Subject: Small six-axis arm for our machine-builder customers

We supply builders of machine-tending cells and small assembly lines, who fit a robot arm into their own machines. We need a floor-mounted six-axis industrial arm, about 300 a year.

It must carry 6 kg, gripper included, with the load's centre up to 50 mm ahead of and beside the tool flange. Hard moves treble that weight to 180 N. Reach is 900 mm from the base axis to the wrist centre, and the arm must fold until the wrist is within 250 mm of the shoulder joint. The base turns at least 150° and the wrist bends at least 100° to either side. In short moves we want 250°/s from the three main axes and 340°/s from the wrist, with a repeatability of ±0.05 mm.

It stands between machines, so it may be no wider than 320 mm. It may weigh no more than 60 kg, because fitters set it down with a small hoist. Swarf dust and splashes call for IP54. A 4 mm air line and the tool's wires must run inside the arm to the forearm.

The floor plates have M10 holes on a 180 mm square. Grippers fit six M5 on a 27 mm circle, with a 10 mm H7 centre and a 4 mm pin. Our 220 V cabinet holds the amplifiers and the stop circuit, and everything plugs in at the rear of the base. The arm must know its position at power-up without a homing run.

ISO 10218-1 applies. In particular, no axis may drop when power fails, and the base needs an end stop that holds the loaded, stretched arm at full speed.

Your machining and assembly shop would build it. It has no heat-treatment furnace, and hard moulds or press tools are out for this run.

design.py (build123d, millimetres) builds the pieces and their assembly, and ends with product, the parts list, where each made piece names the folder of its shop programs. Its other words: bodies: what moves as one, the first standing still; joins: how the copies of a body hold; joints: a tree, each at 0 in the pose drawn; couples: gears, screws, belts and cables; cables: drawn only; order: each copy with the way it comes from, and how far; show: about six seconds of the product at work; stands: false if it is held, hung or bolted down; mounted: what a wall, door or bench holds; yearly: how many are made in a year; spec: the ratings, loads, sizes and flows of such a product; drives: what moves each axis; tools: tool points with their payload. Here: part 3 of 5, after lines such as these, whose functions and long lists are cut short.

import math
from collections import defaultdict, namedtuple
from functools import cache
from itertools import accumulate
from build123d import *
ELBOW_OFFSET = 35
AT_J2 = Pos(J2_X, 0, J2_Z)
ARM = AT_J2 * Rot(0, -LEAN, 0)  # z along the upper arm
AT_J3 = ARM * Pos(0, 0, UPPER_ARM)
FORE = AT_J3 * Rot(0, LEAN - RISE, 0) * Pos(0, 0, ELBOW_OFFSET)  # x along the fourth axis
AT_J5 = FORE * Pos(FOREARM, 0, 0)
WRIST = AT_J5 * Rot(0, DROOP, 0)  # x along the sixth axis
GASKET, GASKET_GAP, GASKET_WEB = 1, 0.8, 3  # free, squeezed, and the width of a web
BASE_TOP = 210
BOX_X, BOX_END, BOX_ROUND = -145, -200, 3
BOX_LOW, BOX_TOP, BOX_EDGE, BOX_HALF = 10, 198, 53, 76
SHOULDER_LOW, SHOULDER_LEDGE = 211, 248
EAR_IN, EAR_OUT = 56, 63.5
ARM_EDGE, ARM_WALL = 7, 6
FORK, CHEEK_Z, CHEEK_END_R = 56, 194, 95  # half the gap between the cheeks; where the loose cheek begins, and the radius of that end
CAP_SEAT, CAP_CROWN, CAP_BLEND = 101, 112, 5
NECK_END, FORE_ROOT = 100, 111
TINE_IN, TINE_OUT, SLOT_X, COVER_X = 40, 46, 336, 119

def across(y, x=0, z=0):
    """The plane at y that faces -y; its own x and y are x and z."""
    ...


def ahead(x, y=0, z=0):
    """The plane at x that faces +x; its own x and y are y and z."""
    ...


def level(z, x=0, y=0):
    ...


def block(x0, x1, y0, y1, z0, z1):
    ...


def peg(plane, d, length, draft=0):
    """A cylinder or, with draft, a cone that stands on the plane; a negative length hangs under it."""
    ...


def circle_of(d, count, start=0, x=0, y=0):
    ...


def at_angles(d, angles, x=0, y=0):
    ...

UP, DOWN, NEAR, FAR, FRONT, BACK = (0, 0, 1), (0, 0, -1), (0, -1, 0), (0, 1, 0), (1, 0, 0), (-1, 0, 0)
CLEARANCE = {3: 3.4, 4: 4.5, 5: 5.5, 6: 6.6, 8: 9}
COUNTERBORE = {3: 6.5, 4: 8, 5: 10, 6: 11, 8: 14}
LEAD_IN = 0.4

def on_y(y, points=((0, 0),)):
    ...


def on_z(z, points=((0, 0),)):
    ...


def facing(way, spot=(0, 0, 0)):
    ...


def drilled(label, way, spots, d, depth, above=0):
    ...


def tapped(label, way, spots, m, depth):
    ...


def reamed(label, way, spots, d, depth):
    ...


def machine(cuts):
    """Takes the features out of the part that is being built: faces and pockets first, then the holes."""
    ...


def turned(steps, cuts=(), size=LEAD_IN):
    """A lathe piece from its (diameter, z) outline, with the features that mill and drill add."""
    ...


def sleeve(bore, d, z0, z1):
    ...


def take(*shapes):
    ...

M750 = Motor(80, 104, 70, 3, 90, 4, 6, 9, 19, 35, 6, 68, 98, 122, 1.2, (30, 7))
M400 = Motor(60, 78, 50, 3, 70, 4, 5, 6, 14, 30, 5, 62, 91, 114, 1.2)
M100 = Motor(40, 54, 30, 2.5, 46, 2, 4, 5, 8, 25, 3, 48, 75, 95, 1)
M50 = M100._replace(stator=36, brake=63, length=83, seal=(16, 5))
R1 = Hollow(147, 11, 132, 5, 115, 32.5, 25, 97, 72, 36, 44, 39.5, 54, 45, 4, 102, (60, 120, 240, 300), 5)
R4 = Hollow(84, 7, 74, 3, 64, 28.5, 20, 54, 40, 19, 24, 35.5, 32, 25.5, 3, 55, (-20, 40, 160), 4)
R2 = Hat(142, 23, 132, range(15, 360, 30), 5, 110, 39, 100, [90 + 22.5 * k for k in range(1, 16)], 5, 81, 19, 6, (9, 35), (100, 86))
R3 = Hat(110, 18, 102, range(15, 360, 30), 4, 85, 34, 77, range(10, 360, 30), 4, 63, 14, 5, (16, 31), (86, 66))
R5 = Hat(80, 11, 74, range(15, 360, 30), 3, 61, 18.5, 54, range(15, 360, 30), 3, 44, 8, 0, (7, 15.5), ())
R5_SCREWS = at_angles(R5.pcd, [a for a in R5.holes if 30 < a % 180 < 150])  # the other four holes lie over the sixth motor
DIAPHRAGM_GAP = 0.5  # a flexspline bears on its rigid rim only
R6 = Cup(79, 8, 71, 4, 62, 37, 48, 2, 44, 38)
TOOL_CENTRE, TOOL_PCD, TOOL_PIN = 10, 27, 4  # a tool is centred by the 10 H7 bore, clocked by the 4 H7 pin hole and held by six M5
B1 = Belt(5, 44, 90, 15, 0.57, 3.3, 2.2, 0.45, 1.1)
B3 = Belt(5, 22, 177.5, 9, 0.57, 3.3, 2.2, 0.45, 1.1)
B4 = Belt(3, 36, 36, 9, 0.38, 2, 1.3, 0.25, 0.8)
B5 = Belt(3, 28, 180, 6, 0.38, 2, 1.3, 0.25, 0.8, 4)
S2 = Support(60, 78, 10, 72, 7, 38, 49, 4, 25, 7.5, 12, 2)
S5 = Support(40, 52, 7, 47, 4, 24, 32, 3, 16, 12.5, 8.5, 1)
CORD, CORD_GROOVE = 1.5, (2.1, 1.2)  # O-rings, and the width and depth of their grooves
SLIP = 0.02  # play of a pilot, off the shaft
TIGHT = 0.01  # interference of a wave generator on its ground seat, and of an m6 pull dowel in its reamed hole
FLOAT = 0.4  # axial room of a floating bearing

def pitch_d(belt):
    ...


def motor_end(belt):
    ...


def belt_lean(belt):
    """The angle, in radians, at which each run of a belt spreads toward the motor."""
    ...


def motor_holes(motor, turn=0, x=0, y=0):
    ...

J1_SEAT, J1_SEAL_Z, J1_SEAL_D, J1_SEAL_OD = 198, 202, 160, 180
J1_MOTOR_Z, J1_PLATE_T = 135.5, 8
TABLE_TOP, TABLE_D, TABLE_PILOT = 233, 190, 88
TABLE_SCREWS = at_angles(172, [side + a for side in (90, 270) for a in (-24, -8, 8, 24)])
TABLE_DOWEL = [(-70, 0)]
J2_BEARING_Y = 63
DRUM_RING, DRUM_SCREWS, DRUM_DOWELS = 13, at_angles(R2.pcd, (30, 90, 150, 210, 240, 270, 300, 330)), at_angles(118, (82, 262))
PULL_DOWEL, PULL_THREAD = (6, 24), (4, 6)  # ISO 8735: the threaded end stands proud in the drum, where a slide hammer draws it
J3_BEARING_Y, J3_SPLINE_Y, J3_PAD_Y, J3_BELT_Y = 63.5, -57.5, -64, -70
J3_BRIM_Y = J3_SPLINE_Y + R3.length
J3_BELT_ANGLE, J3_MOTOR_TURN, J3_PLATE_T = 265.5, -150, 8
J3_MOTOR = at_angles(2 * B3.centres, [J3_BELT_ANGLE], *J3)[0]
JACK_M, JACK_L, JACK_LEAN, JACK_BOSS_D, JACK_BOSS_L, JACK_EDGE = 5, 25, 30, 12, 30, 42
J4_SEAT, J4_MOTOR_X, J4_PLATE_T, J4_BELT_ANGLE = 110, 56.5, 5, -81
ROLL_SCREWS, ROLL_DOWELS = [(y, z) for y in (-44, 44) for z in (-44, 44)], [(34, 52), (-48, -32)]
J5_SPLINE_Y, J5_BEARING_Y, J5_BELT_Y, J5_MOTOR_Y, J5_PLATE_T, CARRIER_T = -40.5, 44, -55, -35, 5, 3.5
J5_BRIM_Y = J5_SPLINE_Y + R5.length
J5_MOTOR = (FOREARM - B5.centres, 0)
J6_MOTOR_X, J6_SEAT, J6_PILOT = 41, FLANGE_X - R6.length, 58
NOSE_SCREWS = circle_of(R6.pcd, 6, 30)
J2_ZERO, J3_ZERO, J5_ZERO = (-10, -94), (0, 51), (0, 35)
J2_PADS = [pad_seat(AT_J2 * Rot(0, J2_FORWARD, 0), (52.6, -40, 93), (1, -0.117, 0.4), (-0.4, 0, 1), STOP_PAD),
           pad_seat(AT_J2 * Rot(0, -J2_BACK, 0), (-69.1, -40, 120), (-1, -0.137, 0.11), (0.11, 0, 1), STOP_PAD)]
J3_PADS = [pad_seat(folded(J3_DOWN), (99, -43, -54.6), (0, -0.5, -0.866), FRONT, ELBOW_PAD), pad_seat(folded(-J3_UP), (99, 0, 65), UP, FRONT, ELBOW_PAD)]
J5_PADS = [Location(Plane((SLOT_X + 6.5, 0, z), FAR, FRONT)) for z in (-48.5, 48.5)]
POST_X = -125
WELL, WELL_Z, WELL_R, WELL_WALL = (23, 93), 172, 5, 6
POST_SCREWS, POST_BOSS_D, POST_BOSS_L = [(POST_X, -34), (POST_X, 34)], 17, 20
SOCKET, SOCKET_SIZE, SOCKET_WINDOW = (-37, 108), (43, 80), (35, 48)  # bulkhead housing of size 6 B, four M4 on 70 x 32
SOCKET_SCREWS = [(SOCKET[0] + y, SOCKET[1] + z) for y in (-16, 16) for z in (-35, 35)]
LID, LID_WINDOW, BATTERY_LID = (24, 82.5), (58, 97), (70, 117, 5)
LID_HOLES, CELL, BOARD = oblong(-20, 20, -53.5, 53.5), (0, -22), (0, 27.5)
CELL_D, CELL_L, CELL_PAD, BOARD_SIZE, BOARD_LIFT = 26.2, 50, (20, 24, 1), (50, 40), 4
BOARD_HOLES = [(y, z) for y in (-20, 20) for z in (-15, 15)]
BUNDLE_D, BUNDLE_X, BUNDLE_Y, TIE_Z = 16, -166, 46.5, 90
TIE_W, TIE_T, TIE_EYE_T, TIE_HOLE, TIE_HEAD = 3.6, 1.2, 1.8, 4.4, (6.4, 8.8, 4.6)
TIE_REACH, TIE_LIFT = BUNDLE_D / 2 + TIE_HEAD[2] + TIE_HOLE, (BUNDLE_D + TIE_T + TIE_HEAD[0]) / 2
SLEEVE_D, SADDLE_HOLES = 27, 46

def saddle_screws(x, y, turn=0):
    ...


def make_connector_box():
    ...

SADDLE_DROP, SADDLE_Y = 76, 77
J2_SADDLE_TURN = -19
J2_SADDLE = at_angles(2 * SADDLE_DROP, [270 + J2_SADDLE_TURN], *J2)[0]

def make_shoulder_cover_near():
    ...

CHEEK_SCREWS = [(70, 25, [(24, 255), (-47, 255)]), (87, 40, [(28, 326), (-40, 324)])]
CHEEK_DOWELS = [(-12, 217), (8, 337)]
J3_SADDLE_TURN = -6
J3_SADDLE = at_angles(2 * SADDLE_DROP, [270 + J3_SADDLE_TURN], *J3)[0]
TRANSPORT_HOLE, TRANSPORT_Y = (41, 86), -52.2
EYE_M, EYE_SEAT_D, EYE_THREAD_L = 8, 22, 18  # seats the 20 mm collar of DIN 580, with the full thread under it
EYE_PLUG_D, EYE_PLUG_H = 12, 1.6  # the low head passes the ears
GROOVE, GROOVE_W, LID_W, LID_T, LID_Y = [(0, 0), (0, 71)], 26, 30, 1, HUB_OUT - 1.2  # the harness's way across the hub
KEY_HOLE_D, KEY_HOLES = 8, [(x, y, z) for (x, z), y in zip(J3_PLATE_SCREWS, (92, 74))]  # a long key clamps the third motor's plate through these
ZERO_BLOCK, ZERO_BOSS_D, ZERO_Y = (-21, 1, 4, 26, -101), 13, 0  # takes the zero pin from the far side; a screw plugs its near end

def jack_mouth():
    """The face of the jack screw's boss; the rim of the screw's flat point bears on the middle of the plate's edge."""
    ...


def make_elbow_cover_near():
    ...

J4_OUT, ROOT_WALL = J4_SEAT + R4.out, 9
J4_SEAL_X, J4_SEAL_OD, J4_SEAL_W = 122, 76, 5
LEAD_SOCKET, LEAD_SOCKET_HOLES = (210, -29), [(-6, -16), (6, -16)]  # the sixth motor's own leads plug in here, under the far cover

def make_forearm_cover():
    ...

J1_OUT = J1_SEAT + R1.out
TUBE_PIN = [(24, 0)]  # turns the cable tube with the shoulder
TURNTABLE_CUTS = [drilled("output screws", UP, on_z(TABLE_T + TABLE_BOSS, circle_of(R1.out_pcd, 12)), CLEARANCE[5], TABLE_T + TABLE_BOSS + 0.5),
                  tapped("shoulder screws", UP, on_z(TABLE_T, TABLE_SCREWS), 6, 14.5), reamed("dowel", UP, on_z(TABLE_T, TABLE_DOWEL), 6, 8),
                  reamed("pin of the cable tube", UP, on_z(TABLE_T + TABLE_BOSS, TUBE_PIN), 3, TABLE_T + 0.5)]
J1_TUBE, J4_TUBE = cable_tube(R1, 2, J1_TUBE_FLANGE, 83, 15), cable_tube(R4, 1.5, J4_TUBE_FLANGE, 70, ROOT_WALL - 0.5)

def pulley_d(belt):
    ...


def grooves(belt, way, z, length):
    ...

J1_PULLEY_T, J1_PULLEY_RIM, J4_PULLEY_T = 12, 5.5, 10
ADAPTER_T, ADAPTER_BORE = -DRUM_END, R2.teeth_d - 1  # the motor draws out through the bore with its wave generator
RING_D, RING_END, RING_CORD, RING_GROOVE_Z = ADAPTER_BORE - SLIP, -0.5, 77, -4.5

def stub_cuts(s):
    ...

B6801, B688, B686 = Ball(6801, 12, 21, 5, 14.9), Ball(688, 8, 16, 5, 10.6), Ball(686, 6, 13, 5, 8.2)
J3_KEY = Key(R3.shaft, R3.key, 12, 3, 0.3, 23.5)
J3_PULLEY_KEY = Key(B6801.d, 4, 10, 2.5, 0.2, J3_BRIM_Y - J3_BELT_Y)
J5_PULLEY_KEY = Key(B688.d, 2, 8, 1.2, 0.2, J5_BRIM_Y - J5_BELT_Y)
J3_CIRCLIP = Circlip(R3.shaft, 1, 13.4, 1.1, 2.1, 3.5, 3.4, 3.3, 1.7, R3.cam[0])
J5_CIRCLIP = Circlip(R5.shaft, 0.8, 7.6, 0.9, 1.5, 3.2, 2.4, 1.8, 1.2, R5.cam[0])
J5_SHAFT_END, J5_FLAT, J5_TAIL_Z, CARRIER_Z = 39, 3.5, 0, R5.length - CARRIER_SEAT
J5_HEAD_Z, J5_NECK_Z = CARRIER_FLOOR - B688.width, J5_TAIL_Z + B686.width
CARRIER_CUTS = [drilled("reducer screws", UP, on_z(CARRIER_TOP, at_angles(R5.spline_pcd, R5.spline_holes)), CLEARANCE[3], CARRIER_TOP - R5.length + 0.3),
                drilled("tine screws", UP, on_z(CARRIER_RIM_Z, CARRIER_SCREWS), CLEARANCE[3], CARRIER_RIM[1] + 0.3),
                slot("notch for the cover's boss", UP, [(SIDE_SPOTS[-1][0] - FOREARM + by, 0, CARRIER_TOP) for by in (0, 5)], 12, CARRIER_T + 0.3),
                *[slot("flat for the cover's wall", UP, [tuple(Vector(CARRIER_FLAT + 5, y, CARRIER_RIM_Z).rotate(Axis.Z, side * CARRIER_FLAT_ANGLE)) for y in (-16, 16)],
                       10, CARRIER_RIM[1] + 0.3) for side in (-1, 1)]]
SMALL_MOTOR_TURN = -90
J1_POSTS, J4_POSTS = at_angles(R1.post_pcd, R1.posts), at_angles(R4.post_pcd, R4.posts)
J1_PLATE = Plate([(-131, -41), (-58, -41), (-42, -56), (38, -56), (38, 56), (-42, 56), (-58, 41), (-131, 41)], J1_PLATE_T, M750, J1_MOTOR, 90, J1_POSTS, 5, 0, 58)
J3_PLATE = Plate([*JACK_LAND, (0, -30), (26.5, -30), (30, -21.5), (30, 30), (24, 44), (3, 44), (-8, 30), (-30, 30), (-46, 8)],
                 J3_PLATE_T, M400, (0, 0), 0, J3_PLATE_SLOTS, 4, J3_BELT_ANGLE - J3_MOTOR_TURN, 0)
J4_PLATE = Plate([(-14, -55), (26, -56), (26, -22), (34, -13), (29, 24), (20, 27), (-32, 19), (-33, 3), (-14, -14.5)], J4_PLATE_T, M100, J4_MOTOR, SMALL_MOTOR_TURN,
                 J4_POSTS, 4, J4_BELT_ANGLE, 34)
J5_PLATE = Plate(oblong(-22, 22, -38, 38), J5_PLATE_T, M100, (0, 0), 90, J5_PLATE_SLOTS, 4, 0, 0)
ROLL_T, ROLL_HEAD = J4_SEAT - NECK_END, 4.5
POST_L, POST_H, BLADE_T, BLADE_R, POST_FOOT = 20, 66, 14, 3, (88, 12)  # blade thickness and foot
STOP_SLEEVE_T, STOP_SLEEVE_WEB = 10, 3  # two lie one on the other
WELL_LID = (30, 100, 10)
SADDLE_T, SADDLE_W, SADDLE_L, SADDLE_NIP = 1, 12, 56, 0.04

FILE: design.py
def gasket_plane(way, face):
    """Where a gasket's underside lies on a seat at face; the cover squeezes it to GASKET_GAP."""
    return facing(way, tuple(face * abs(w) for w in way)).offset((GASKET_GAP - GASKET) / 2)


def gasket(cover, way, face):
    """A gasket cut to the joint face of its cover; a web ties in the ring under each boss that stands free."""
    joint = cover.faces().filter_by(facing(way)).group_by(Axis((0, 0, 0), way))[0].sort_by(SortBy.AREA)
    *bosses, rim = [gasket_plane(way, face).offset((GASKET + GASKET_GAP) / 2).to_local_coords(part) for part in joint]
    with BuildPart() as sheet:
        extrude(rim, GASKET, dir=UP)
        for boss in bosses:
            with BuildSketch():
                SlotArc(Edge.make_line(*boss.closest_points(rim.closest_points(boss.center())[0])), GASKET_WEB)
            extrude(amount=GASKET)
            extrude(boss, GASKET, dir=UP)
    return sheet.part


def make_box_gasket():
    return gasket(make_connector_box(), BACK, BOX_X)


def make_shoulder_gasket():
    return gasket(make_shoulder_cover_near(), NEAR, -EAR_OUT)


def make_ledge_gasket():
    return gasket(make_shoulder_cover_near(), UP, SHOULDER_LEDGE)


def make_elbow_gasket():
    return gasket(make_elbow_cover_near(), NEAR, -CAP_SEAT)


def make_forearm_gasket():
    return gasket(make_forearm_cover(), NEAR, -TINE_OUT)


BUSH_T, BUSH_NIP = 5, 0.4  # the nip is on the diameter
BOARD_T, BOARD_HOLE_D, BOARD_OUT = 1.6, 3.2, (-19, 0)
BOARD_INS = [(-6, -14), (6, -14)]  # the new cell is plugged in before the old one is drawn


def make_backup_board():
    with BuildPart() as board:
        with BuildSketch():
            Rectangle(*BOARD_SIZE)
            with Locations(*BOARD_HOLES):
                Circle(BOARD_HOLE_D / 2, mode=Mode.SUBTRACT)
        extrude(amount=BOARD_T)
    return board.part


# ---------------------------------------------------------------- bought parts
HEAD_D, HEX_KEY = {3: 5.5, 4: 7, 5: 8.5, 6: 10, 8: 13}, {3: 2.5, 4: 3, 5: 4, 6: 5, 8: 6}
BUTTON_KEY = {3: 2, 4: 2.5}


def socket_screw(m, length, head, key, key_depth):
    """head is the (r, z) outline above the shank."""
    top = head[-1][1]
    with BuildPart() as screw:
        with BuildSketch(Plane.XZ):
            Polygon((0, -length), (0.38 * m, -length), (m / 2, 0.12 * m - length), (m / 2, 0), *head, align=None)
        revolve(axis=Axis.Z)
        with BuildSketch(level(top)):
            RegularPolygon(key / 2, 6, major_radius=False)
        extrude(amount=-key_depth, mode=Mode.SUBTRACT)
    return screw.part


def make_cap_screw(m, length):
    r = HEAD_D[m] / 2
    return socket_screw(m, length, [(r, 0), (r, 0.9 * m), (0.9 * r, m), (0, m)], HEX_KEY[m], 0.55 * m)


def make_button_screw(m, length):
    return socket_screw(m, length, [(m * r, m * z) for r, z in ((0.95, 0), (0.95, 0.08), (0.86, 0.22), (0.39, 0.55), (0, 0.55))], BUTTON_KEY[m], 0.33 * m)


def make_countersunk_screw(m, length):
    """Its top lies on z = 0."""
    head = 0.62 * m
    with BuildPart() as screw, Locations((0, 0, -head)):
        add(socket_screw(m, length - head, [(m / 2 + head, head), (0, head)], HEX_KEY[m] - 1, 0.4 * m))
    return screw.part


def make_set_screw(m, length):
    return socket_screw(m, length, [(0, 0)], m / 2, 0.39 * length)


def make_dowel(d, length):
    return turned(sleeve(0, d, 0, length), size=d / 10)


PULL_DOWEL_CUTS = [tapped("pulling thread", UP, on_z(PULL_DOWEL[1]), *PULL_THREAD)]


def make_pull_dowel():
    d, length = PULL_DOWEL
    return turned(sleeve(0, d + TIGHT, 0, length), PULL_DOWEL_CUTS)


def make_spacer(m, length):
    return turned(sleeve(m + 0.3, 2 * m, 0, length), size=0.2)


def make_key(size):
    with BuildPart() as key:
        with BuildSketch():
            SlotOverall(size.length, size.width)
        extrude(amount=size.width)
        chamfer(key.faces().filter_by(Axis.Z).edges(), size.chamfer)
    return key.part


def make_circlip(clip):
    """Sprung into its groove, with its gap toward -y; the ring thins toward its lugs."""
    inner, lug_x = clip.groove_d / 2, (clip.gap + clip.lug_w) / 2
    hole_y = -math.sqrt((inner + clip.lug_h - clip.hole) ** 2 - lug_x ** 2)
    with BuildPart() as ring:
        with BuildSketch() as outline:
            with Locations((0, 0.2 * clip.back)):
                Circle(inner + 0.8 * clip.back)
            with Locations((-lug_x, -0.6 * inner), (lug_x, -0.6 * inner)):
                Rectangle(clip.lug_w, inner + clip.lug_h, align=(Align.CENTER, Align.MAX))
            Circle(inner + clip.lug_h, mode=Mode.INTERSECT)
            Circle(inner, mode=Mode.SUBTRACT)
            Rectangle(clip.gap, inner + 2 * clip.lug_h, align=(Align.CENTER, Align.MAX), mode=Mode.SUBTRACT)
            fillet(outline.vertices(), 0.15 * clip.back)
            with Locations((-lug_x, hole_y), (lug_x, hole_y)):
                Circle(clip.hole / 2, mode=Mode.SUBTRACT)
        extrude(amount=clip.t)
    return ring.part


def make_o_ring(bore):
    with BuildPart() as ring:
        Torus((bore + CORD) / 2, CORD / 2)
    return ring.part


def make_lip_seal(d, od, width):
    """As fitted; when free, its case is 0.3 over the bore and its lip 1 under the shaft."""
    section = [(0.93, 0), (1, 0.1), (1, 0.9), (0.93, 1), (0.72, 1), (0.72, 0.28), (0.36, 0.28), (0.42, 0.66), (0.3, 0.95), (0.2, 0.95), (0, 0.72), (0.17, 0.28), (0.18, 0)]
    with BuildPart() as seal:
        with BuildSketch(Plane.XZ):
            Polygon(*[(d / 2 + u * (od - d) / 2, v * width) for u, v in section], align=None)
        revolve(axis=Axis.Z)
    return seal.part


def make_inner_ring(b):
    return turned(sleeve(b.d, b.ring, 0, b.width), size=0.1)


def make_outer_ring(b):
    return turned(sleeve(b.ring + 0.4, b.od, 0, b.width), size=0.3)


def make_thin_ring(s, outer):
    pitch, ball = (s.d + s.od) / 2, (s.od - s.d) / 4
    with BuildPart() as ring:
        add(turned(sleeve(pitch + 0.6 * ball, s.od, 0, s.width) if outer else sleeve(s.d, pitch - 0.6 * ball, 0, s.width), size=0.3))
        with Locations((0, 0, s.width / 2)):
            Torus(pitch / 2, 0.51 * ball, mode=Mode.SUBTRACT)
    return ring.part


def make_ball_cage(s):
    pitch, ball = (s.d + s.od) / 2, (s.od - s.d) / 4
    with BuildPart() as cage:
        with BuildSketch(Plane.XZ), Locations((pitch / 2, s.width / 2 + 0.2 * ball)):
            Rectangle(0.35 * ball, 0.8 * ball)
        revolve(axis=Axis.Z)
        with Locations((0, 0, s.width / 2)), PolarLocations(pitch / 2, 20):
            Sphere(ball / 2)
    return cage.part


def keyway(shaft, key):
    """DIN 6885 keyway through a hub, toward +x."""
    return block(0, shaft / 2 + 0.47 * key, -key / 2, key / 2, -100, 100)


# servo motors: the flange lies on z = 0, the shaft points up, the key to +x and the sockets to +y
def motor_section(m, z0, z1, bore):
    with BuildPart() as section:
        with BuildSketch(level(z0)):
            Rectangle(m.side, m.side)
            Circle(m.corner / 2, mode=Mode.INTERSECT)
            with PolarLocations(m.pcd / 2 + 5, 4, 45):
                SlotCenterToCenter(10, COUNTERBORE[m.screw], mode=Mode.SUBTRACT)
            Circle(bore / 2, mode=Mode.SUBTRACT)
        extrude(amount=z1 - z0)
    return section.part


def make_motor_stator(m):
    with BuildPart() as stator:
        with BuildSketch():
            Rectangle(m.side, m.side)
            Circle(m.corner / 2, mode=Mode.INTERSECT)
            with Locations(*motor_holes(m)):
                Circle(CLEARANCE[m.screw] / 2, mode=Mode.SUBTRACT)
        extrude(amount=-m.flange)
        add([turned(sleeve(0, m.pilot - SLIP, -1, m.pilot_h)), motor_section(m, -m.stator, -m.flange, m.shaft)])
        take(peg(level(m.pilot_h), m.shaft + 0.1, -m.length), peg(level(-m.flange), 0.55 * m.side + 0.6, 2 * m.flange - m.stator))
        if m.seal:
            take(peg(level(m.pilot_h), m.seal[0], -m.seal[1]))
    return stator.part


def make_motor_seal(m):
    """Flush in the pilot, with its lip toward the grease."""
    return Pos(0, 0, m.pilot_h - m.seal[1]) * make_lip_seal(m.shaft, *m.seal)


def make_motor_rotor(m):
    with BuildPart() as rotor:
        add(turned(sleeve(0, m.shaft, -m.brake - 12, m.shaft_l)))
        add(peg(level(-m.flange - 0.1), 0.55 * m.side, 2 * m.flange + 0.2 - m.stator))  # magnets
        add(peg(level(-m.stator - 0.5), 0.7 * m.side, -3))  # brake disc
        add(peg(level(-m.brake - 8), 0.5 * m.side, -1))  # code disc
        with BuildSketch(ahead(0, 0, 0.6 * m.shaft_l)):
            SlotOverall(0.6 * m.shaft_l, m.key - SLIP, rotation=90)
        extrude(amount=m.shaft / 2 + 0.4 * m.key)
    return rotor.part


def make_motor_brake(m):
    with BuildPart() as brake:
        add(motor_section(m, -m.brake, -m.stator, m.shaft + 1))
        take(peg(level(-m.stator), 0.7 * m.side + 2, -4))
    return brake.part


def plug_places(m):
    """The sockets for power and brake, and for the encoder; a plug's cable leaves toward the flange."""
    return [Location(Plane((side * 5 * m.plug, m.side / 2, -m.brake - 5.5 * m.plug), UP, FAR)) for side in (1, -1)]


def barb(x, z, width, lead):
    """A latch on the wall at x that catches at z, with its ramp toward z + lead."""
    return Solid.extrude(Face(Wire.make_polygon(on_y(-width / 2, [(x, z), (x + math.copysign(0.4, x), z), (x, z + lead)]))), (0, width, 0))


# a plug's size, and the length and width of its keyed nose; no power plug enters an encoder's socket
Plug = namedtuple("Plug", "name size length width")
LARGE_PLUG, SMALL_PLUG, ENCODER_PLUG = Plug("Large motor plug", 1.2, 9.6, 8.4), Plug("Small motor plug", 1, 8, 7), Plug("Encoder plug", 1, 7, 5)
PLUG_MOUTH = (9, 0, 3.3)


def plugs_of(m):
    return LARGE_PLUG if m.plug > 1 else SMALL_PLUG, ENCODER_PLUG


def plug_nose(kind):
    with BuildPart() as nose:
        with BuildSketch() as keyed:
            Rectangle(kind.length, kind.width)
            chamfer(keyed.vertices().group_by(Axis.X)[0], kind.size)
        extrude(amount=-6 * kind.size)
        add(barb(kind.length / 2, 1.2 - 6 * kind.size, 3 * kind.size, -1.2))
    return nose.part


def make_motor_encoder(m):
    with BuildPart() as encoder:
        add([motor_section(m, -m.brake - 10.5 * m.plug, -m.brake, m.shaft), turned(sleeve(0, 0.7 * m.side, -m.length, -m.brake), size=1.5)])
        take(peg(level(-m.brake), 0.5 * m.side + 2, m.brake + 3 - m.length))
        take([spot * plug_nose(kind) for spot, kind in zip(plug_places(m), plugs_of(m))])
    return encoder.part


def make_motor_plug(kind):
    size, end = kind.size, kind.length / 2
    with BuildPart() as plug:
        with Locations((2 * size, 0, 3.25 * size)):
            Box(14 * size, 9 * size, 6.5 * size)
        fillet(plug.edges().filter_by(Axis.X).group_by(Axis.Z)[-1], size)
        add(plug_nose(kind))
        take(block(end - 1.2, end - 0.6, -5, 5, -10, 0))  # frees the latch's arm
    return plug.part


LEAD_SOCKET_SIZE, LEAD_SOCKET_EAR = (18, 20, 12), 2
LEAD_SOCKET_SCREWS, LEAD_WAYS = [(x, -z) for x, z in LEAD_SOCKET_HOLES], [Pos(0, side * 5, LEAD_SOCKET_EAR) for side in (1, -1)]


def make_lead_socket():
    """The harness ends in its back; the plugs of the sixth motor's leads go into its face."""
    length, width, depth = LEAD_SOCKET_SIZE
    with BuildPart() as socket:
        with BuildSketch():
            RectangleRounded(length, width, 1.5)
        extrude(amount=-depth)
        with BuildSketch():
            with Locations((0, -width / 2)):
                RectangleRounded(length + 2, width + 10, 1.5, align=(Align.CENTER, Align.MIN))
            with Locations(*LEAD_SOCKET_SCREWS):
                Circle(CLEARANCE[3] / 2, mode=Mode.SUBTRACT)
        extrude(amount=LEAD_SOCKET_EAR)
        take([spot * plug_nose(kind) for spot, kind in zip(LEAD_WAYS, plugs_of(M50))])
    return socket.part


def hollow_threads(u):
    """Of the housing, the output and the input shaft."""
    return ([tapped("posts", DOWN, on_z(-u.depth, at_angles(u.post_pcd, u.posts)), u.post_screw, 2.4 * u.post_screw)],
            [tapped("output", UP, on_z(u.out, circle_of(u.out_pcd, 12)), u.screw, 8.5)],
            [tapped("input", DOWN, on_z(-u.tail, circle_of(u.in_pcd, 6)), u.in_screw, 7)])


def make_hollow_housing(u):
    lip, race, bore = u.out_d + 0.1, u.out_d + 5.1, u.in_d + 0.1
    steps = [(bore, -u.depth), (u.body - SLIP, -u.depth), (u.body - SLIP, 0), (u.od, 0), (u.od, u.flange), (u.body, u.flange), (u.body, u.out - 3),
             (lip, u.out - 3), (lip, u.out - 6), (race, u.out - 6), (race, 0), (bore, 0)]
    return turned(steps, [*hollow_threads(u)[0], drilled("flange", UP, on_z(u.flange, circle_of(u.pcd, 12)), CLEARANCE[u.screw], u.flange)])


def wave_cam(u, play=0):
    """The wave generator on a hollow unit's input shaft or, with play, its room."""
    return [(u.shaft + 2 * play, 2 - play), (0.8 * u.out_d + 2 * play, 2 - play), (0.8 * u.out_d + 2 * play, u.out - 13 + play), (u.shaft + 2 * play, u.out - 13 + play)]


def make_hollow_output(u):
    steps = [(u.shaft + 0.1, 0.05), (u.out_d + 5, 0.05), (u.out_d + 5, u.out - 6.05), (u.out_d - SLIP, u.out - 6.05), (u.out_d - SLIP, u.out), (u.shaft + 0.1, u.out),
             *wave_cam(u, 0.05)[::-1]]
    return turned(steps, hollow_threads(u)[1])


def make_hollow_input(u):
    steps = [(u.bore + 2, -u.tail), (u.in_d - SLIP, -u.tail), (u.in_d - SLIP, 0), (u.shaft, 0), *wave_cam(u), (u.shaft, u.out - 0.5), (u.bore, u.out - 0.5),
             (u.bore, 5 - u.tail), (u.bore + 2, 5 - u.tail)]
    return turned(steps, hollow_threads(u)[2], 0.3)


def cord_groove(bore, z, way):
    """The four corners of an O-ring groove in a face at z, from the inside out."""
    width, depth = CORD_GROOVE
    return [(bore, z), (bore, z + way * depth), (bore + 2 * width, z + way * depth), (bore + 2 * width, z)]


def make_flexspline(u):
    """With the outer ring of the crossed roller bearing."""
    race = u.spline_d + 0.1
    diaphragm = [(u.teeth_d - 3, DIAPHRAGM_GAP), (round(0.69 * u.od), DIAPHRAGM_GAP), (round(0.69 * u.od), 0)]
    steps = [*diaphragm, *(cord_groove(u.o_rings[0], 0, 1) if u.o_rings else ()), (u.od - SLIP, 0), (u.od - SLIP, u.ring), (race, u.ring),
             (race, u.ring - 2), (race + 5, u.ring - 2), (race + 5, 3), (u.teeth_d - 0.2, 3), (u.teeth_d - 0.2, u.cam[1]), (u.teeth_d - 3, u.cam[1])]
    return turned(steps, [drilled("screws", UP, on_z(u.ring, at_angles(u.pcd, u.holes)), CLEARANCE[u.screw], u.ring)], 0.2)


def spline_threads(u):
    return [tapped("spline", UP, on_z(u.length, circle_of(u.spline_pcd, 16 if u is R2 else 12, u.spline_holes[0])), u.spline_screw, 2.6 * u.spline_screw + 0.5)]


def make_circular_spline(u):
    """With the inner ring of the crossed roller bearing."""
    steps = [(u.teeth_d, 3.05), (u.spline_d + 5, 3.05), (u.spline_d + 5, u.ring - 2.05), (u.spline_d - SLIP, u.ring - 2.05), (u.spline_d - SLIP, u.length),
             *(cord_groove(u.o_rings[1], u.length, -1)[::-1] if u.o_rings else ()), (u.teeth_d, u.length)]
    return turned(steps, spline_threads(u), 0.2)


def make_wave_generator(d, shaft, key, z0, z1, play=0):
    """Driven by a key or a flat. On a motor it has play for retaining compound, so that no pressing force reaches the encoder.
    The ellipse, up to 0.9 over this size, is drawn round."""
    bore, cam = shaft + play, z1 - min(0.15 * d, z1 - z0 - 1)
    with BuildPart() as generator:
        add(turned([(bore, z0), (2 * shaft, z0), (2 * shaft, cam), (d - 3.1, cam), (d - 3.1, z1), (bore, z1)]))
        if key:
            take(keyway(shaft, key))
        else:
            add(block(J5_FLAT + SLIP, shaft * 0.7, -shaft * 0.4, shaft * 0.4, z0, z1))
    return generator.part


CUP_THREADS = ([tapped("flange", UP, on_z(R6.flange, circle_of(R6.pcd, 6)), R6.screw, R6.flange)],
               [tapped("tool screws", UP, on_z(R6.length, circle_of(TOOL_PCD, 6)), 5, 10)])


def make_cup_housing():
    """With the circular spline, the outer ring of the crossed roller bearing and its lip seal."""
    lip, race, end = R6.out_d + 0.1, R6.teeth_d + 6.1, R6.length - 1
    steps = [(R6.teeth_d, -R6.pilot_h), (R6.pilot - SLIP, -R6.pilot_h), (R6.pilot - SLIP, 0), (R6.od, 0), (R6.od, R6.flange), (R6.body, R6.flange), (R6.body, end),
             (lip + 3, end), (lip + 3, end - 1), (lip, end - 1), (lip, 31), (race, 31), (race, 21), (R6.teeth_d, 21)]
    return turned(steps, [*CUP_THREADS[0], drilled("flange", UP, on_z(R6.flange, NOSE_SCREWS), CLEARANCE[R6.screw], R6.flange)])


def make_cup_output():
    race = R6.teeth_d + 6
    steps = [(R6.teeth_d - 3, 0), (R6.teeth_d - 0.2, 0), (R6.teeth_d - 0.2, 21.05), (race, 21.05), (race, 30.95), (R6.out_d, 30.95), (R6.out_d, R6.length),
             (TOOL_CENTRE, R6.length), (TOOL_CENTRE, R6.length - 9.5), (0, R6.length - 9.5), (0, 19), (R6.teeth_d - 3, 19)]
    return turned(steps, [*CUP_THREADS[1], reamed("pin", UP, on_z(R6.length, at_angles(TOOL_PCD, [150])), TOOL_PIN, 6)])


# keyed pulleys: z is the belt's middle along the shaft; the set screw only keeps the pulley from sliding
Pulley = namedtuple("Pulley", "belt bore key z hub_side flanges screw screw_l")
D1 = Pulley(B1, M750.shaft, M750.key, 19, 0, (-1, 1), 4, 20)
D3 = Pulley(B3, M400.shaft, M400.key, -FORK + J3_PLATE_T - J3_BELT_Y, -1, (-1,), 4, 6)  # open outward: it enters its belt end on
D4 = Pulley(B4, M100.shaft, M100.key, 13, 1, (-1, 1), 3, 4)
D5 = Pulley(motor_end(B5), M100.shaft, M100.key, J5_MOTOR_Y - J5_BELT_Y, -1, (-1, 1), 3, 4)
J3_PULLEY = Pulley(B3, B6801.d, J3_PULLEY_KEY.width, J3_PULLEY_KEY.z, 1, (1,), 4, 6)
J5_PULLEY = Pulley(B5, B688.d, J5_PULLEY_KEY.width, J5_PULLEY_KEY.z, 0, (-1, 1), 3, 6)
PULLEY_FLANGE = 0.8


def hub_thread(p):
    z = p.z + p.hub_side * (p.belt.width / 2 + 0.5 + PULLEY_FLANGE + 0.85 * p.screw)
    rim = p.bore if p.hub_side else pulley_d(p.belt) / 2
    return [tapped("set screw", FAR, [(0, rim, z)], p.screw, rim - p.bore / 2 + 0.5)]


def make_keyed_pulley(p):
    belt, half = p.belt, p.belt.width / 2 + 0.5
    with BuildPart() as pulley:
        add(peg(level(p.z - half), pulley_d(belt), 2 * half))
        machine([grooves(belt, UP, p.z + half, 2 * half)])
        add([peg(level(p.z + side * half), pitch_d(belt) + belt.pitch, side * PULLEY_FLANGE) for side in p.flanges])
        if p.hub_side:
            add(peg(level(p.z), 2 * p.bore, p.hub_side * (half + PULLEY_FLANGE + 1.7 * p.screw)))
        take(peg(level(0), p.bore, 70), keyway(p.bore, p.key))
        machine(hub_thread(p))
    return pulley.part


def belt_length(belt):
    return round(2 * belt.centres + belt.pitch * (belt.teeth + belt.extra / 2))


def make_belt(belt):
    """Round the driven pulley at the origin and the motor's on +x; a tooth lies at the top of the first."""
    r, motor_r, lean, length = pitch_d(belt) / 2, pitch_d(motor_end(belt)) / 2, belt_lean(belt), belt_length(belt)
    wrap, span = r * (math.pi / 2 - lean), belt.centres * math.cos(lean)

    def spot(s, inward):
        s = math.remainder(s + r * math.pi / 2, length)
        share = min(max((abs(s) - wrap) / span, 0), 1)
        turn, radius = min(abs(s), wrap) / r + max(abs(s) - wrap - span, 0) / motor_r, r + share * (motor_r - r) - inward
        return share * belt.centres - radius * math.cos(turn), math.copysign(radius * math.sin(turn), s)

    tooth = [(-0.5, 0), (-0.41, 0.6), (-0.15, 0.92), (0.15, 0.92), (0.41, 0.6), (0.5, 0)]
    inside = [spot(k * belt.pitch + u * belt.groove, belt.land - 0.04 + v * belt.groove_depth) for k in range(length // belt.pitch) for u, v in tooth]
    leave, meet, tail, head = (spot(s - r * math.pi / 2, -belt.back) for s in (wrap, wrap + span, 0, length / 2))
    with BuildPart() as loop:
        with BuildSketch(level(-belt.width / 2)):
            with BuildLine():
                for (x, y), (end, _) in ((leave, tail), (meet, head)):
                    ThreePointArc((x, y), (end, 0), (x, -y))
                for side in (-1, 1):
                    Line((leave[0], side * leave[1]), (meet[0], side * meet[1]))
            make_face()
            Polygon(*inside[::-1], align=None, mode=Mode.SUBTRACT)
        extrude(amount=belt.width, clean=False)
    return loop.part


SLEEVE_BEND, SLEEVE_TAIL = 22, 7
SLEEVE_RAMP, J2_RISE = (14, 46), 25  # at the second axis the sleeve loops out into the cover


def make_spring_sleeve(rise=0):
    """Lies on z = 0 under its saddle, runs along +y and dives toward the stub. The saddle squeezes its coils from 27.5 to 27;
    they are drawn as a plain tube of that size."""
    r = SLEEVE_D / 2
    ramp = [(0, SLEEVE_RAMP[0], r), (0, SLEEVE_RAMP[1], r + rise)] if rise else []
    with BuildPart() as guard:
        with BuildLine() as way:
            FilletPolyline((0, -SLEEVE_TAIL, r), *ramp, (0, SADDLE_DROP, r + rise), (0, SADDLE_DROP, r + rise - SLEEVE_BEND - 1), radius=SLEEVE_BEND)
        with BuildSketch(facing(FAR, (0, -SLEEVE_TAIL, r))):
            Circle(r)
            Circle(r - 1, mode=Mode.SUBTRACT)
        sweep(path=way.line)
    return guard.part


def make_cable_tie():
    """The bundle runs along y; head and screw eye lie below it, with their backs toward -x."""
    r, (length, _, height) = BUNDLE_D / 2, TIE_HEAD
    with BuildPart() as tie:
        with Locations((-r - TIE_T / 2, 0, -r - height / 2)):
            Box(*TIE_HEAD)
            fillet(tie.edges().filter_by(Axis.Z), length / 5)
            fillet(tie.faces().sort_by(Axis.Z)[0].edges(), TIE_T / 3)
            Box(2 * TIE_T, TIE_W + 0.6, height, mode=Mode.SUBTRACT)
            Box(TIE_T, TIE_W, height)  # the tail, cut flush
        with BuildSketch(Plane.XZ):
            for size, mode in ((r + TIE_T, Mode.ADD), (r, Mode.SUBTRACT)):
                Circle(size, mode=mode)
                Rectangle(size, size, align=Align.MAX, mode=mode)
        extrude(amount=TIE_W / 2, both=True)
        with BuildSketch(ahead(-TIE_LIFT, 0, -TIE_REACH)):
            Circle(TIE_HOLE)
            Rectangle(1.4 * TIE_HOLE, TIE_HOLE + 1, align=(Align.CENTER, Align.MIN))
            Circle(TIE_HOLE / 2, mode=Mode.SUBTRACT)
        extrude(amount=TIE_EYE_T)
    return tie.part


LOCK_WASHER_T = 0.9
HARD_WASHER = {4: (10, 1.5), 5: (12, 2)}  # diameter and thickness; they bridge the slots of the motor plates


def make_hard_washer(m):
    d, t = HARD_WASHER[m]
    return turned(sleeve(m + 0.3, d, 0, t), size=0.1)


def make_lock_washer():
    with BuildPart() as washer:
        with BuildSketch():
            Circle(3.8)
            Circle(2.3, mode=Mode.SUBTRACT)
            Rectangle(4, 0.3, align=(Align.MIN, Align.CENTER), mode=Mode.SUBTRACT)
        extrude(amount=LOCK_WASHER_T)
    return washer.part


def make_blanking_plug(hole, rim, depth):
    bore, skirt = 2 * hole - rim, hole + 0.6
    return turned([(bore, -depth), (skirt, -depth), (skirt, 0), (rim, 0), (rim, 2), (0, 2), (0, 0), (bore, 0)], size=0.6)


SOCKET_FLANGE, SOCKET_BACK, COLLAR_H, HOOD_Z, HOOD_L, GLAND_Z, GLAND_LEAN = 4, 12, 24, (6, 66), 60, 52, 10


def hood_latches():
    return [barb(side * (SOCKET_WINDOW[0] - 1) / 2, HOOD_Z[0] + 2, 10, 2) for side in (-1, 1)]


def make_power_socket():
    with BuildPart() as socket:
        with BuildSketch():
            RectangleRounded(*SOCKET_SIZE, 4)
            with Locations(*[(y - SOCKET[0], z - SOCKET[1]) for y, z in SOCKET_SCREWS]):
                Circle(CLEARANCE[4] / 2, mode=Mode.SUBTRACT)
        extrude(amount=SOCKET_FLANGE)
        with BuildSketch(level(-SOCKET_BACK)):
            RectangleRounded(SOCKET_WINDOW[0] - 1, SOCKET_WINDOW[1] - 1, 3)
        extrude(amount=SOCKET_BACK + COLLAR_H)
        add(hood_latches())
    return socket.part


def make_plug_hood():
    with BuildPart() as hood:
        with BuildSketch(level(HOOD_Z[0])):
            RectangleRounded(SOCKET_SIZE[0], HOOD_L, 4)
        extrude(amount=HOOD_Z[1] - HOOD_Z[0])
        fillet(hood.edges().group_by(Axis.Z)[-1], 3)
        with BuildSketch(level(HOOD_Z[0])):
            RectangleRounded(SOCKET_WINDOW[0] - 1, SOCKET_WINDOW[1] - 1, 3)
        extrude(amount=COLLAR_H - HOOD_Z[0], mode=Mode.SUBTRACT)
        take(hood_latches())
    return hood.part


def make_hood_gland():
    mouth = Plane(Pos(0, HOOD_L / 2, GLAND_Z) * Rot(GLAND_LEAN - 90, 0, 0))
    with BuildPart() as gland:
        add(turned([(16, -3), (24, -3), (24, 13), (27, 13), (27, 17), (22, 17), (22, 25), (26, 25), (26, 39), (20, 44), (16, 44)]).moved(Location(mouth)))
        for start, length in ((4, 6), (24, 11)):
            with BuildSketch(mouth.offset(start)):
                RegularPolygon(13.5, 6, major_radius=False)
                Circle(9, mode=Mode.SUBTRACT)
            extrude(amount=length)
        split(bisect_by=facing(FAR, mouth.origin))
    return gland.part


PORT_THREAD_L = 10


def make_port_fitting(m, af, d, height, bore, through):
    """A connector or air union that screws into a wall: thread, hexagon and round mouth."""
    with BuildPart() as fitting:
        add(turned([(0, -PORT_THREAD_L), (m, -PORT_THREAD_L), (m, 0), (m - 2, 0), (m - 2, 0.4 * height), (d, 0.4 * height), (d, height), (0, height)]))
        with BuildSketch():
            RegularPolygon(af / 2, 6, major_radius=False)
        extrude(amount=min(5, 0.6 * height))
        take(peg(level(height), bore, -40 if through else -0.6 * height))
    return fitting.part


def make_eye_plug():
    r = EYE_PLUG_D / 2
    return socket_screw(EYE_M, PORT_THREAD_L, [(r, 0), (r, EYE_PLUG_H - LEAD_IN), (r - LEAD_IN, EYE_PLUG_H), (0, EYE_PLUG_H)], EYE_M / 2, EYE_M / 2)


def make_cell():
    with BuildPart() as cell:
        with BuildSketch(across(0, 0, SLEEVE_D - SADDLE_NIP - CELL_D / 2)):  # the saddle presses it into its pad
            Circle(CELL_D / 2)
        extrude(amount=CELL_L / 2, both=True)
        chamfer(cell.edges().filter_by(GeomType.CIRCLE), 1)
    return cell.part


TERMINAL_T, TERMINAL_END = 0.8, (12, 0, 2)


def make_ring_terminal():
    with BuildPart() as terminal:
        with BuildSketch():
            Circle(4.25)
            Rectangle(8, 3.4, align=(Align.MIN, Align.CENTER))
            Circle(2.15, mode=Mode.SUBTRACT)
        extrude(amount=TERMINAL_T)
        with BuildSketch(ahead(*TERMINAL_END)):
            Circle(1.95)
            Circle(1.15, mode=Mode.SUBTRACT)
        extrude(amount=-5)
    return terminal.part


# ---------------------------------------------------------------- where every copy stands, in the order of assembly
WORLD = Location()
PLACES, BODIES, JOINS = defaultdict(list), defaultdict(list), []


def place(frame, way, spot=(0, 0, 0), turn=0):
    return frame * Location(facing(way, spot)) * Rot(0, 0, turn)


def point(frame, spot=(0, 0, 0)):
    return (frame * Pos(spot)).position


def numbers(vector):
    return [round(v, 6) + 0 for v in vector]


def pointing(frame, way=UP):
    return numbers(point(frame, way) - point(frame))


def register(at, name, body, host=None, kind="press"):
    """One more copy of a piece; host is the piece whose latest copy it is joined to."""
    PLACES[name].append(at)
    BODIES[body].append(label := f"{name}-{len(PLACES[name])}")
    if host:
        JOINS.append([label, f"{host}-{max(len(PLACES[host]), 1)}", kind])
    return label


def put(places, *parts, travel=80, come=UP):
    """A step that brings each part to each place; come is given in the place's own axes."""
    places = places if isinstance(places, list) else [places]
    return {"put": [register(at, *part) for at in places for part in parts], "from": pointing(places[0], come), "travel": travel}


def screws(body, m, length, frame, way, spots, kind="Screw", travel=60):
    return put([place(frame, way, spot) for spot in spots], (f"{kind} M{m}x{length}", body), travel=length + travel)


def dowels(body, host, d, length, frame, way, spots):
    """The spots are the dowels' middles."""
    return put([place(frame, way, spot) * Pos(0, 0, -length / 2) for spot in spots], (f"Dowel {d}x{length}", body, host), travel=length + 50)


def group(name, steps, frame, come, travel):
    return [{"group": name, "steps": steps}, {"put": ["@" + name], "from": pointing(frame, come), "travel": travel}]


WATTS, SOCKETS = {M750: 750, M400: 400, M100: 100, M50: 50}, {}


def motor(axis, m, body, at, phase=0):
    """A motor with its screws; phase turns the rotor."""
    parts = ["stator", "brake", "encoder", *(["seal"] if m.seal else [])]
    step = put(at, *[(f"Motor {WATTS[m]} W {part}", body) for part in parts], come=DOWN, travel=m.shaft_l + 70)
    step["put"].append(register(at * Rot(0, 0, phase), f"Motor {WATTS[m]} W rotor", f"j{axis} rotor"))
    SOCKETS[axis] = m, body, [at * spot for spot in plug_places(m)]
    return [step, screws(body, m.screw, {M750: 16, M400: 12}.get(m, 10), at, DOWN, on_z(-m.flange, motor_holes(m)), travel=m.length)]


def plugs(axis, host=None):
    m, body, sockets = SOCKETS[axis]
    steps = [put(at, (kind.name, body, host or f"Motor {WATTS[m]} W encoder", "snap"), travel=30) for at, kind in zip(sockets, plugs_of(m))]
    return steps[0] | {"put": [label for step in steps for label in step["put"]]}


def set_screw(body, at, p):
    return screws(body, p.screw, p.screw_l, at, FAR, [(0, p.bore / 2 + p.screw_l, hub_thread(p)[0].spots[0][2])], "Set screw", 20)


def key_in(shaft, name, key, body):
    return put(place(shaft, FRONT, (key.shaft / 2 - key.depth, 0, key.z), 90), (name, body), travel=40)


def circlip_on(shaft, clip, body):
    """Its gap lies on the side of the shaft's keyseat or flat."""
    return put(place(shaft, UP, (0, 0, clip.z - clip.t), 90), (f"Circlip {clip.shaft}", body), come=DOWN, travel=40)


def belt_motor(axis, plate, drive, body, frame, angle):
    """Plate, motor and pulley, built on the bench; angle is the belt's direction in the plate's frame."""
    at, belt = frame * Pos(plate.at), drive.belt
    phase = angle + 90 - (-belt.centres % belt.pitch) / belt.pitch * 360 / belt.teeth
    return [put(frame, (f"J{axis} motor plate", body)), *motor(axis, plate.motor, body, at * Rot(0, 0, plate.turn), phase - plate.turn),
            put(at := at * Rot(0, 0, phase), (f"J{axis} motor pulley", f"j{axis} rotor"), travel=40), set_screw(f"j{axis} rotor", at, drive)]


def belt_on(axis, body, at, how="wound"):
    return {"put": [register(at, f"J{axis} belt", body)], "in_place": how}


def plate_screws(body, plate, length, frame, way):
    """The screws that clamp a motor plate by its slots, each on a hard washer."""
    face, lift = plate.t * (way is UP), HARD_WASHER[plate.screw][1] * way[2]
    return [put([place(frame, way, spot) for spot in on_z(face, plate.slots)], (f"Hard washer M{plate.screw}", body), travel=150),
            screws(body, plate.screw, length, frame, way, on_z(face + lift, plate.slots), travel=150)]


def ball_bearing(b, at, outer, inner, **way):
    return put(at, (f"Bearing {b.name} outer ring", outer), (f"Bearing {b.name} inner ring", *inner), **way)


def support(s, frame, y, fixed, housing, moving):
    """The far side of a joint: a seal with its lip to the outside, and the stub, which brings its sealed bearing and enters the seal from the back."""
    at, bearing, stub = place(frame, FAR, (0, y, 0)), f"Bearing {s.d}x{s.od}", "Arm stub" if s is S2 else "Wrist stub"
    foot = at * Pos(0, 0, -s.pilot)
    bench = [put(foot, (stub, moving)), put(at, (f"{bearing} outer ring", fixed), (f"{bearing} balls", fixed), (f"{bearing} inner ring", moving, stub), come=DOWN)]
    return [put(place(at, DOWN, (0, 0, -FLOAT - 0.1)), (f"Seal {s.d}x{s.seal_od}", fixed, housing), come=DOWN), *group(f"{moving} support", bench, at, UP, 80),
            screws(moving, s.screw, s.screw_l, foot, UP, stub_cuts(s)[0].spots)]


def saddle(body, at, under, length=8):
    grip = (under, "clamp") if "sleeve" in under else ()
    return [put(at, (under, body)), put(at, ("Saddle clamp", body, *grip)), screws(body, 4, length, at, UP, on_z(SADDLE_T, saddle_screws(0, 0)))]


def zero_plug(body, host, frame, y, spot):
    return put(place(frame, FAR, on_y(y, [spot])[0]), ("Zero plug", body, host))

def build_base():
    unit, plate, post = Pos(0, 0, J1_SEAT), Pos(0, 0, J1_MOTOR_Z), Pos(0, 0, WELL_Z)
    pulley, table = unit * Pos(0, 0, -R1.tail), Pos(0, 0, J1_OUT)
    return [
        {"put": [register(WORLD, "Base", "ground")]},
        put(unit, ("J1 reducer housing", "ground"), ("J1 reducer output", "shoulder"), ("J1 reducer input", "j1 input")),
        screws("ground", 5, 25, unit, UP, on_z(R1.flange, circle_of(R1.pcd, 12))),
        put(pulley, ("J1 pulley", "j1 input"), come=DOWN, travel=180),
        screws("j1 input", 4, 18, pulley, DOWN, on_z(-J1_PULLEY_T, circle_of(R1.in_pcd, 6)), travel=160),
        put([plate * Pos(*p, J1_PLATE_T) for p in J1_POSTS], ("Spacer M5x22", "ground"), come=DOWN, travel=180),
        *group("first drive", belt_motor(1, J1_PLATE, D1, "ground", plate, 180), WORLD, DOWN, 190),
        belt_on(1, "ground", plate * Pos(0, 0, D1.z) * Rot(0, 0, 180)),
        *plate_screws("ground", J1_PLATE, 40, plate, DOWN),
        plugs(1),
        put(Pos(0, 0, BASE_TOP) * Rot(180, 0, 0), ("Seal 160x180", "ground", "Base"), come=DOWN),
        put(table, ("J1 cable tube", "shoulder"), travel=100),
        put(table, ("Turntable", "shoulder")),
        screws("shoulder", 5, 20, table, UP, TURNTABLE_CUTS[0].spots),
        dowels("shoulder", "Turntable", 3, 8, table, UP, on_z(4, TUBE_PIN)),
        put(table * Pos(0, 0, J1_TUBE[-1][1] - BUSH_T), ("J1 cable bush", "shoulder", "J1 cable tube")),
        dowels("shoulder", "Turntable", 6, 14, WORLD, UP, on_z(TABLE_TOP, TABLE_DOWEL)),
        put(WORLD, ("Shoulder", "shoulder")),
        screws("shoulder", 6, 25, WORLD, UP, on_z(SHOULDER_LEDGE, TABLE_SCREWS), travel=20),
        put(post, ("Stop post", "ground")),
        screws("ground", 8, 30, post, UP, on_z(POST_FOOT[1], POST_SCREWS), "Countersunk screw"),
        put(Pos(POST_X, 0, BOX_TOP), ("Well lid", "ground", "Base", "glue")),
        *[put(Pos(0, 0, BOX_TOP + WELL_LID[2] + z), ("Stop sleeve", "ground", "Stop post", "glue")) for z in (0, STOP_SLEEVE_T)],
    ]


J2_SLEEVE = place(WORLD, FAR, on_y(SADDLE_Y, [J2_SADDLE])[0], 180 - J2_SADDLE_TURN)


def build_second_axis():
    adapter, unit, hub = place(AT_J2, NEAR), place(AT_J2, FAR), place(ARM, FAR)
    reducer = put(unit, ("J2 flexspline", "shoulder"))
    reducer["put"].append(register(hub, "J2 circular spline", "upper arm"))
    casting = [put(ARM, ("Upper arm", "upper arm")), put(place(ARM, NEAR, (0, R2.length, 0)), ("Hub lid", "upper arm", "Upper arm", "glue"), travel=120)]
    gear = [put(adapter, ("J2 adapter", "shoulder")), put(unit * Pos(0, 0, CORD_GROOVE[1] / 2), ("O-ring 100", "shoulder")), reducer,
            screws("shoulder", 5, 30, unit, UP, on_z(R2.ring, at_angles(R2.pcd, R2.holes))),
            put(hub * Pos(0, 0, R2.length - CORD_GROOVE[1] / 2), ("O-ring 86", "upper arm")),
            *group("arm casting", casting, ARM, FAR, 120),
            screws("upper arm", 5, 20, ARM, FAR, on_y(R2.length + 9, at_angles(R2.spline_pcd, R2.spline_holes))),
            screws("upper arm", 4, 8, ARM, NEAR, on_y(ZERO_Y, [J2_ZERO])),
            *[put(place(ARM, way, *on_y(-way[1] * TRANSPORT_Y, [TRANSPORT_HOLE])), ("Eye plug", "upper arm")) for way in (NEAR, FAR)],
            put(place(ARM, NEAR, (0, LID_Y + LID_T, 0)), ("Groove lid", "upper arm", "Upper arm", "glue"), come=DOWN)]
    servo, servo_screws = motor(2, M750, "shoulder", unit * Pos(0, 0, -ADAPTER_T))
    drive = [servo, put(unit, ("Centring ring", "shoulder", "Motor 750 W stator", "glue")),
             put(unit * Pos(0, 0, RING_GROOVE_Z + CORD_GROOVE[0] / 2), (f"O-ring {RING_CORD}", "shoulder")),
             put(unit, ("J2 wave generator", "j2 rotor", "Motor 750 W rotor", "glue"))]
    return [
        *[put(at, ("Stop pad", "shoulder", "Shoulder", "glue"), come=FRONT) for at in J2_PADS],
        *group("upper arm", gear, ARM, UP, 260),
        screws("shoulder", 6, 20, adapter, UP, on_z(ADAPTER_T + DRUM_RING, DRUM_SCREWS)),  # run in lightly, and tightened once the dowels are in
        *[put(adapter * Pos(*spot, 1), ("Pull dowel 6x24", "shoulder", host)) for spot, host in zip(DRUM_DOWELS, ("J2 adapter", "Shoulder"))],
        zero_plug("shoulder", "Shoulder", AT_J2, EAR_OUT, J2_ZERO),
        *group("second drive", drive, unit, DOWN, 130),
        servo_screws,
        plugs(2),
        *support(S2, ARM, J2_BEARING_Y, "shoulder", "Shoulder", "upper arm"),
        put(J2_SLEEVE * Pos(0, SADDLE_DROP, J2_BEARING_Y + 2 - SADDLE_Y), ("J2 cable bush", "upper arm", "Arm stub")),
        *saddle("shoulder", J2_SLEEVE, "Long spring sleeve"),
    ]


AT_ELBOW = FORE * Pos(0, 0, -ELBOW_OFFSET)
J3_SLEEVE = place(ARM, FAR, on_y(SADDLE_Y, [J3_SADDLE])[0], 180 - J3_SADDLE_TURN)


def build_third_axis():
    brim = (0, J3_BRIM_Y, 0)
    unit, spline, shaft = place(AT_ELBOW, NEAR, brim), place(AT_J3, NEAR, brim), place(AT_J3, NEAR, brim, J3_BELT_ANGLE + 90)
    plate = place(ARM, NEAR, on_y(J3_PLATE_T - FORK, [J3_MOTOR])[0], J3_MOTOR_TURN)
    reducer, on_shaft = put(unit, ("J3 flexspline", "elbow")), ("j3 input", "J3 shaft")
    reducer["put"].append(register(spline, "J3 circular spline", "upper arm"))
    spindle = [put(shaft, ("J3 shaft", "j3 input")),
               key_in(shaft, "Key", J3_KEY, "j3 input"),
               put(shaft, ("J3 wave generator", *on_shaft), come=DOWN),
               circlip_on(shaft, J3_CIRCLIP, "j3 input"),
               ball_bearing(B6801, shaft * Pos(0, 0, R3.length), "upper arm", on_shaft),
               ball_bearing(B6801, shaft * Pos(0, 0, FLOAT - B6801.width), "elbow", on_shaft, come=DOWN),
               key_in(shaft, "Key 4x10", J3_PULLEY_KEY, "j3 input")]
    # The belt is slid down into the empty cheek, and both pulleys enter it end on. To change it, prop the forearm, draw the driven pulley and slacken
    # the jack screw; ten turns of the plate's screws then let the motor back by 7, which opens a gap of 11 beside its pulley for the 9 mm belt.
    cheek = [put(ARM, ("Cheek", "upper arm")),
             belt_on(3, "upper arm", place(AT_J3, NEAR, (0, J3_BELT_Y, 0), J3_BELT_ANGLE), "threaded"),
             *group("third drive", belt_motor(3, J3_PLATE, D3, "upper arm", plate, J3_BELT_ANGLE - J3_MOTOR_TURN), plate, DOWN, 60),
             *plate_screws("upper arm", J3_PLATE, 20, plate, DOWN), plugs(3)]
    elbow = [put(FORE, ("Elbow", "elbow")),
             put(unit * Pos(0, 0, CORD_GROOVE[1] / 2), ("O-ring 86", "elbow")),
             reducer,
             screws("elbow", 4, 25, unit, UP, on_z(R3.ring, at_angles(R3.pcd, R3.holes))),
             *group("third shaft", spindle, shaft, UP, 80),
             put(spline * Pos(0, 0, R3.length - CORD_GROOVE[1] / 2), ("O-ring 66", "upper arm")),
             *group("cheek", cheek, ARM, NEAR, 160),
             screws("upper arm", 4, 16, AT_J3, NEAR, on_y(J3_PAD_Y, at_angles(R3.spline_pcd, R3.spline_holes))),
             put(shaft, ("J3 pulley", "j3 input")), set_screw("j3 input", shaft, J3_PULLEY),
             screws("upper arm", JACK_M, JACK_L, ARM * Location(jack_mouth()), UP, on_z(JACK_L - JACK_BOSS_L), "Set screw")]
    return [
        dowels("upper arm", "Upper arm", 4, 10, ARM, NEAR, on_y(-FORK, CHEEK_DOWELS)),
        *[put(ARM * at, ("Elbow pad", "upper arm", "Upper arm", "glue")) for at in J3_PADS],
        zero_plug("upper arm", "Upper arm", AT_J3, FORK + ARM_WALL, J3_ZERO),
        *group("elbow", elbow, ARM, NEAR, 180),
        *[screws("upper arm", 6, length, ARM, NEAR, on_y(-y, spots)) for y, length, spots in CHEEK_SCREWS],
        *support(S2, AT_ELBOW, J3_BEARING_Y, "upper arm", "Upper arm", "elbow"),
        put(J3_SLEEVE * Pos(0, SADDLE_DROP, J3_BEARING_Y - S2.pilot + 1 - SADDLE_Y), ("J3 cable bush", "elbow", "Arm stub")),
        *saddle("upper arm", J3_SLEEVE, "Spring sleeve"),
        put([place(ARM, FAR, spot) for spot in KEY_HOLES], ("Key plug", "upper arm", "Upper arm")),
    ]


def build_fourth_axis():
    roll, unit, plate = (place(FORE, FRONT, (x, 0, 0)) for x in (NECK_END, J4_SEAT, J4_MOTOR_X))
    shaft = unit * Rot(0, 0, J4_BELT_ANGLE + 90)
    pulley = shaft * Pos(0, 0, -R4.tail)
    reducer = put(unit, ("J4 reducer housing", "elbow"), ("J4 reducer output", "forearm"))
    reducer["put"].append(register(shaft, "J4 reducer input", "j4 input"))
    cartridge = [put(roll, ("Roll plate", "elbow")), reducer,
                 screws("elbow", 3, 16, unit, UP, on_z(R4.flange, circle_of(R4.pcd, 12))),
                 put(pulley, ("J4 pulley", "j4 input"), come=DOWN),
                 screws("j4 input", 3, 16, pulley, DOWN, on_z(-J4_PULLEY_T, circle_of(R4.in_pcd, 6))),
                 put([plate * Pos(*p, J4_PLATE_T) for p in J4_POSTS], ("Spacer M4x20", "elbow"), come=DOWN),
                 *group("fourth drive", [*belt_motor(4, J4_PLATE, D4, "elbow", plate, J4_BELT_ANGLE), plugs(4)], plate, DOWN, 60),
                 belt_on(4, "elbow", plate * Pos(0, 0, D4.z) * Rot(0, 0, J4_BELT_ANGLE)),
                 *plate_screws("elbow", J4_PLATE, 35, plate, DOWN)]
    return [
        dowels("elbow", "Elbow", 4, 10, roll, UP, on_z(0, ROLL_DOWELS)),
        *group("roll cartridge", cartridge, roll, UP, 170),
        screws("elbow", 5, 16, roll, UP, on_z(ROLL_HEAD, ROLL_SCREWS)),
        put(unit * Pos(0, 0, R4.out), ("J4 cable tube", "forearm")),
        *group("forearm", [put(FORE, ("Forearm", "forearm")), put(place(FORE, FRONT, (J4_SEAL_X, 0, 0)), ("Seal 64x76", "forearm", "Forearm"), come=DOWN)], roll, UP, 60),
        screws("forearm", 3, 16, unit, UP, on_z(R4.out + ROOT_WALL, circle_of(R4.out_pcd, 12)), travel=330),
        put(unit * Pos(0, 0, R4.out + ROOT_WALL), ("J4 cable bush", "forearm", "Forearm", "glue"), travel=340),
        put(place(FORE, FRONT, (SLOT_X, 0, 0)), ("Access plug", "forearm", "Forearm"), travel=150),
    ]


AT_LEADS = place(FORE, FAR, *on_y(TINE_OUT, [LEAD_SOCKET]))
SOCKETS["leads"] = M50, "forearm", [AT_LEADS * spot for spot in LEAD_WAYS]


def build_wrist():
    nose, brim = place(WRIST, FRONT), (0, J5_BRIM_Y, 0)
    unit, spline, shaft = place(WRIST, NEAR, brim), place(AT_J5, NEAR, brim), place(AT_J5, NEAR, brim, 90)
    plate, cup = place(FORE, NEAR, on_y(J5_MOTOR_Y, [J5_MOTOR])[0]), nose * Pos(0, 0, J6_SEAT)
    drive = belt_motor(5, J5_PLATE, D5, "forearm", plate, 180)
    fifth, on_shaft = put(unit, ("J5 flexspline", "wrist")), ("j5 input", "J5 shaft")
    fifth["put"].append(register(spline, "J5 circular spline", "forearm"))
    sixth = [put(nose, ("J6 adapter", "wrist")), *motor(6, M50, "wrist", nose * Pos(0, 0, J6_MOTOR_X) * Rot(0, 0, SMALL_MOTOR_TURN)),
             put(cup * Rot(0, 0, SMALL_MOTOR_TURN), ("J6 wave generator", "j6 rotor", "Motor 50 W rotor", "glue")), plugs(6)]
    wrist = [put(WRIST, ("Wrist", "wrist")), put(unit, ("Grease cap", "wrist")), fifth, screws("wrist", 3, 20, unit, UP, on_z(R5.ring, R5_SCREWS))]
    spindle = [put(shaft, ("J5 shaft", "j5 input")), put(shaft, ("J5 wave generator", *on_shaft), come=DOWN), circlip_on(shaft, J5_CIRCLIP, "j5 input"),
               ball_bearing(B686, shaft * Pos(0, 0, J5_TAIL_Z), "wrist", on_shaft, come=DOWN),
               ball_bearing(B688, shaft * Pos(0, 0, J5_HEAD_Z), "forearm", on_shaft),
               put(spline, ("Bearing carrier", "forearm")), key_in(shaft, "Key 2x8", J5_PULLEY_KEY, "j5 input"),
               put(shaft, ("J5 pulley", "j5 input")), set_screw("j5 input", shaft, J5_PULLEY)]
    return [
        put([FORE * at for at in J5_PADS], ("Stop pad", "forearm", "Forearm", "glue"), travel=150),
        zero_plug("forearm", "Forearm", AT_J5, TINE_OUT, J5_ZERO),
        *group("wrist", wrist, FORE, FRONT, 160),
        *group("fifth shaft", spindle, spline, UP, 60),
        *support(S5, WRIST, J5_BEARING_Y, "forearm", "Forearm", "wrist"),
        screws("forearm", 3, 16, spline, UP, CARRIER_CUTS[0].spots),  # tightened with the support in, so that the pilots' play lines the bearings up
        screws("forearm", 3, 8, spline, UP, CARRIER_CUTS[1].spots, "Button screw"),
        # The sixth motor is plugged on the bench. Its leads go ahead of it, out through the stub, and then the slit bush is laid round them.
        *group("sixth drive", sixth, nose, UP, 140),
        put(cup, ("J6 reducer housing", "wrist"), ("J6 reducer output", "flange")),
        screws("wrist", R6.screw, 20, cup, UP, on_z(R6.flange, NOSE_SCREWS), "Button screw"),
        put(place(AT_J5, FAR, (0, J5_BEARING_Y - BUSH_T - 1, 0)), ("J5 cable bush", "wrist", "Wrist stub")),
        put(AT_LEADS, ("Lead socket", "forearm")),
        screws("forearm", 3, 8, AT_LEADS, UP, on_z(LEAD_SOCKET_EAR, LEAD_SOCKET_SCREWS), "Button screw"),
        plugs("leads", "Lead socket"),
        *group("fifth drive", drive, plate, UP, 130),
        plugs(5),
        belt_on(5, "forearm", place(AT_J5, NEAR, (0, J5_BELT_Y, 0), 180)),
        *plate_screws("forearm", J5_PLATE, 14, plate, UP),
    ]


AT_SOCKET, AT_LID = place(WORLD, BACK, (BOX_END, *SOCKET)), place(WORLD, FRONT, (BOX_END - GASKET_GAP, *LID))
AT_CELL, AT_BOARD = AT_LID * Pos(CELL), AT_LID * Pos(*BOARD, BOARD_LIFT)
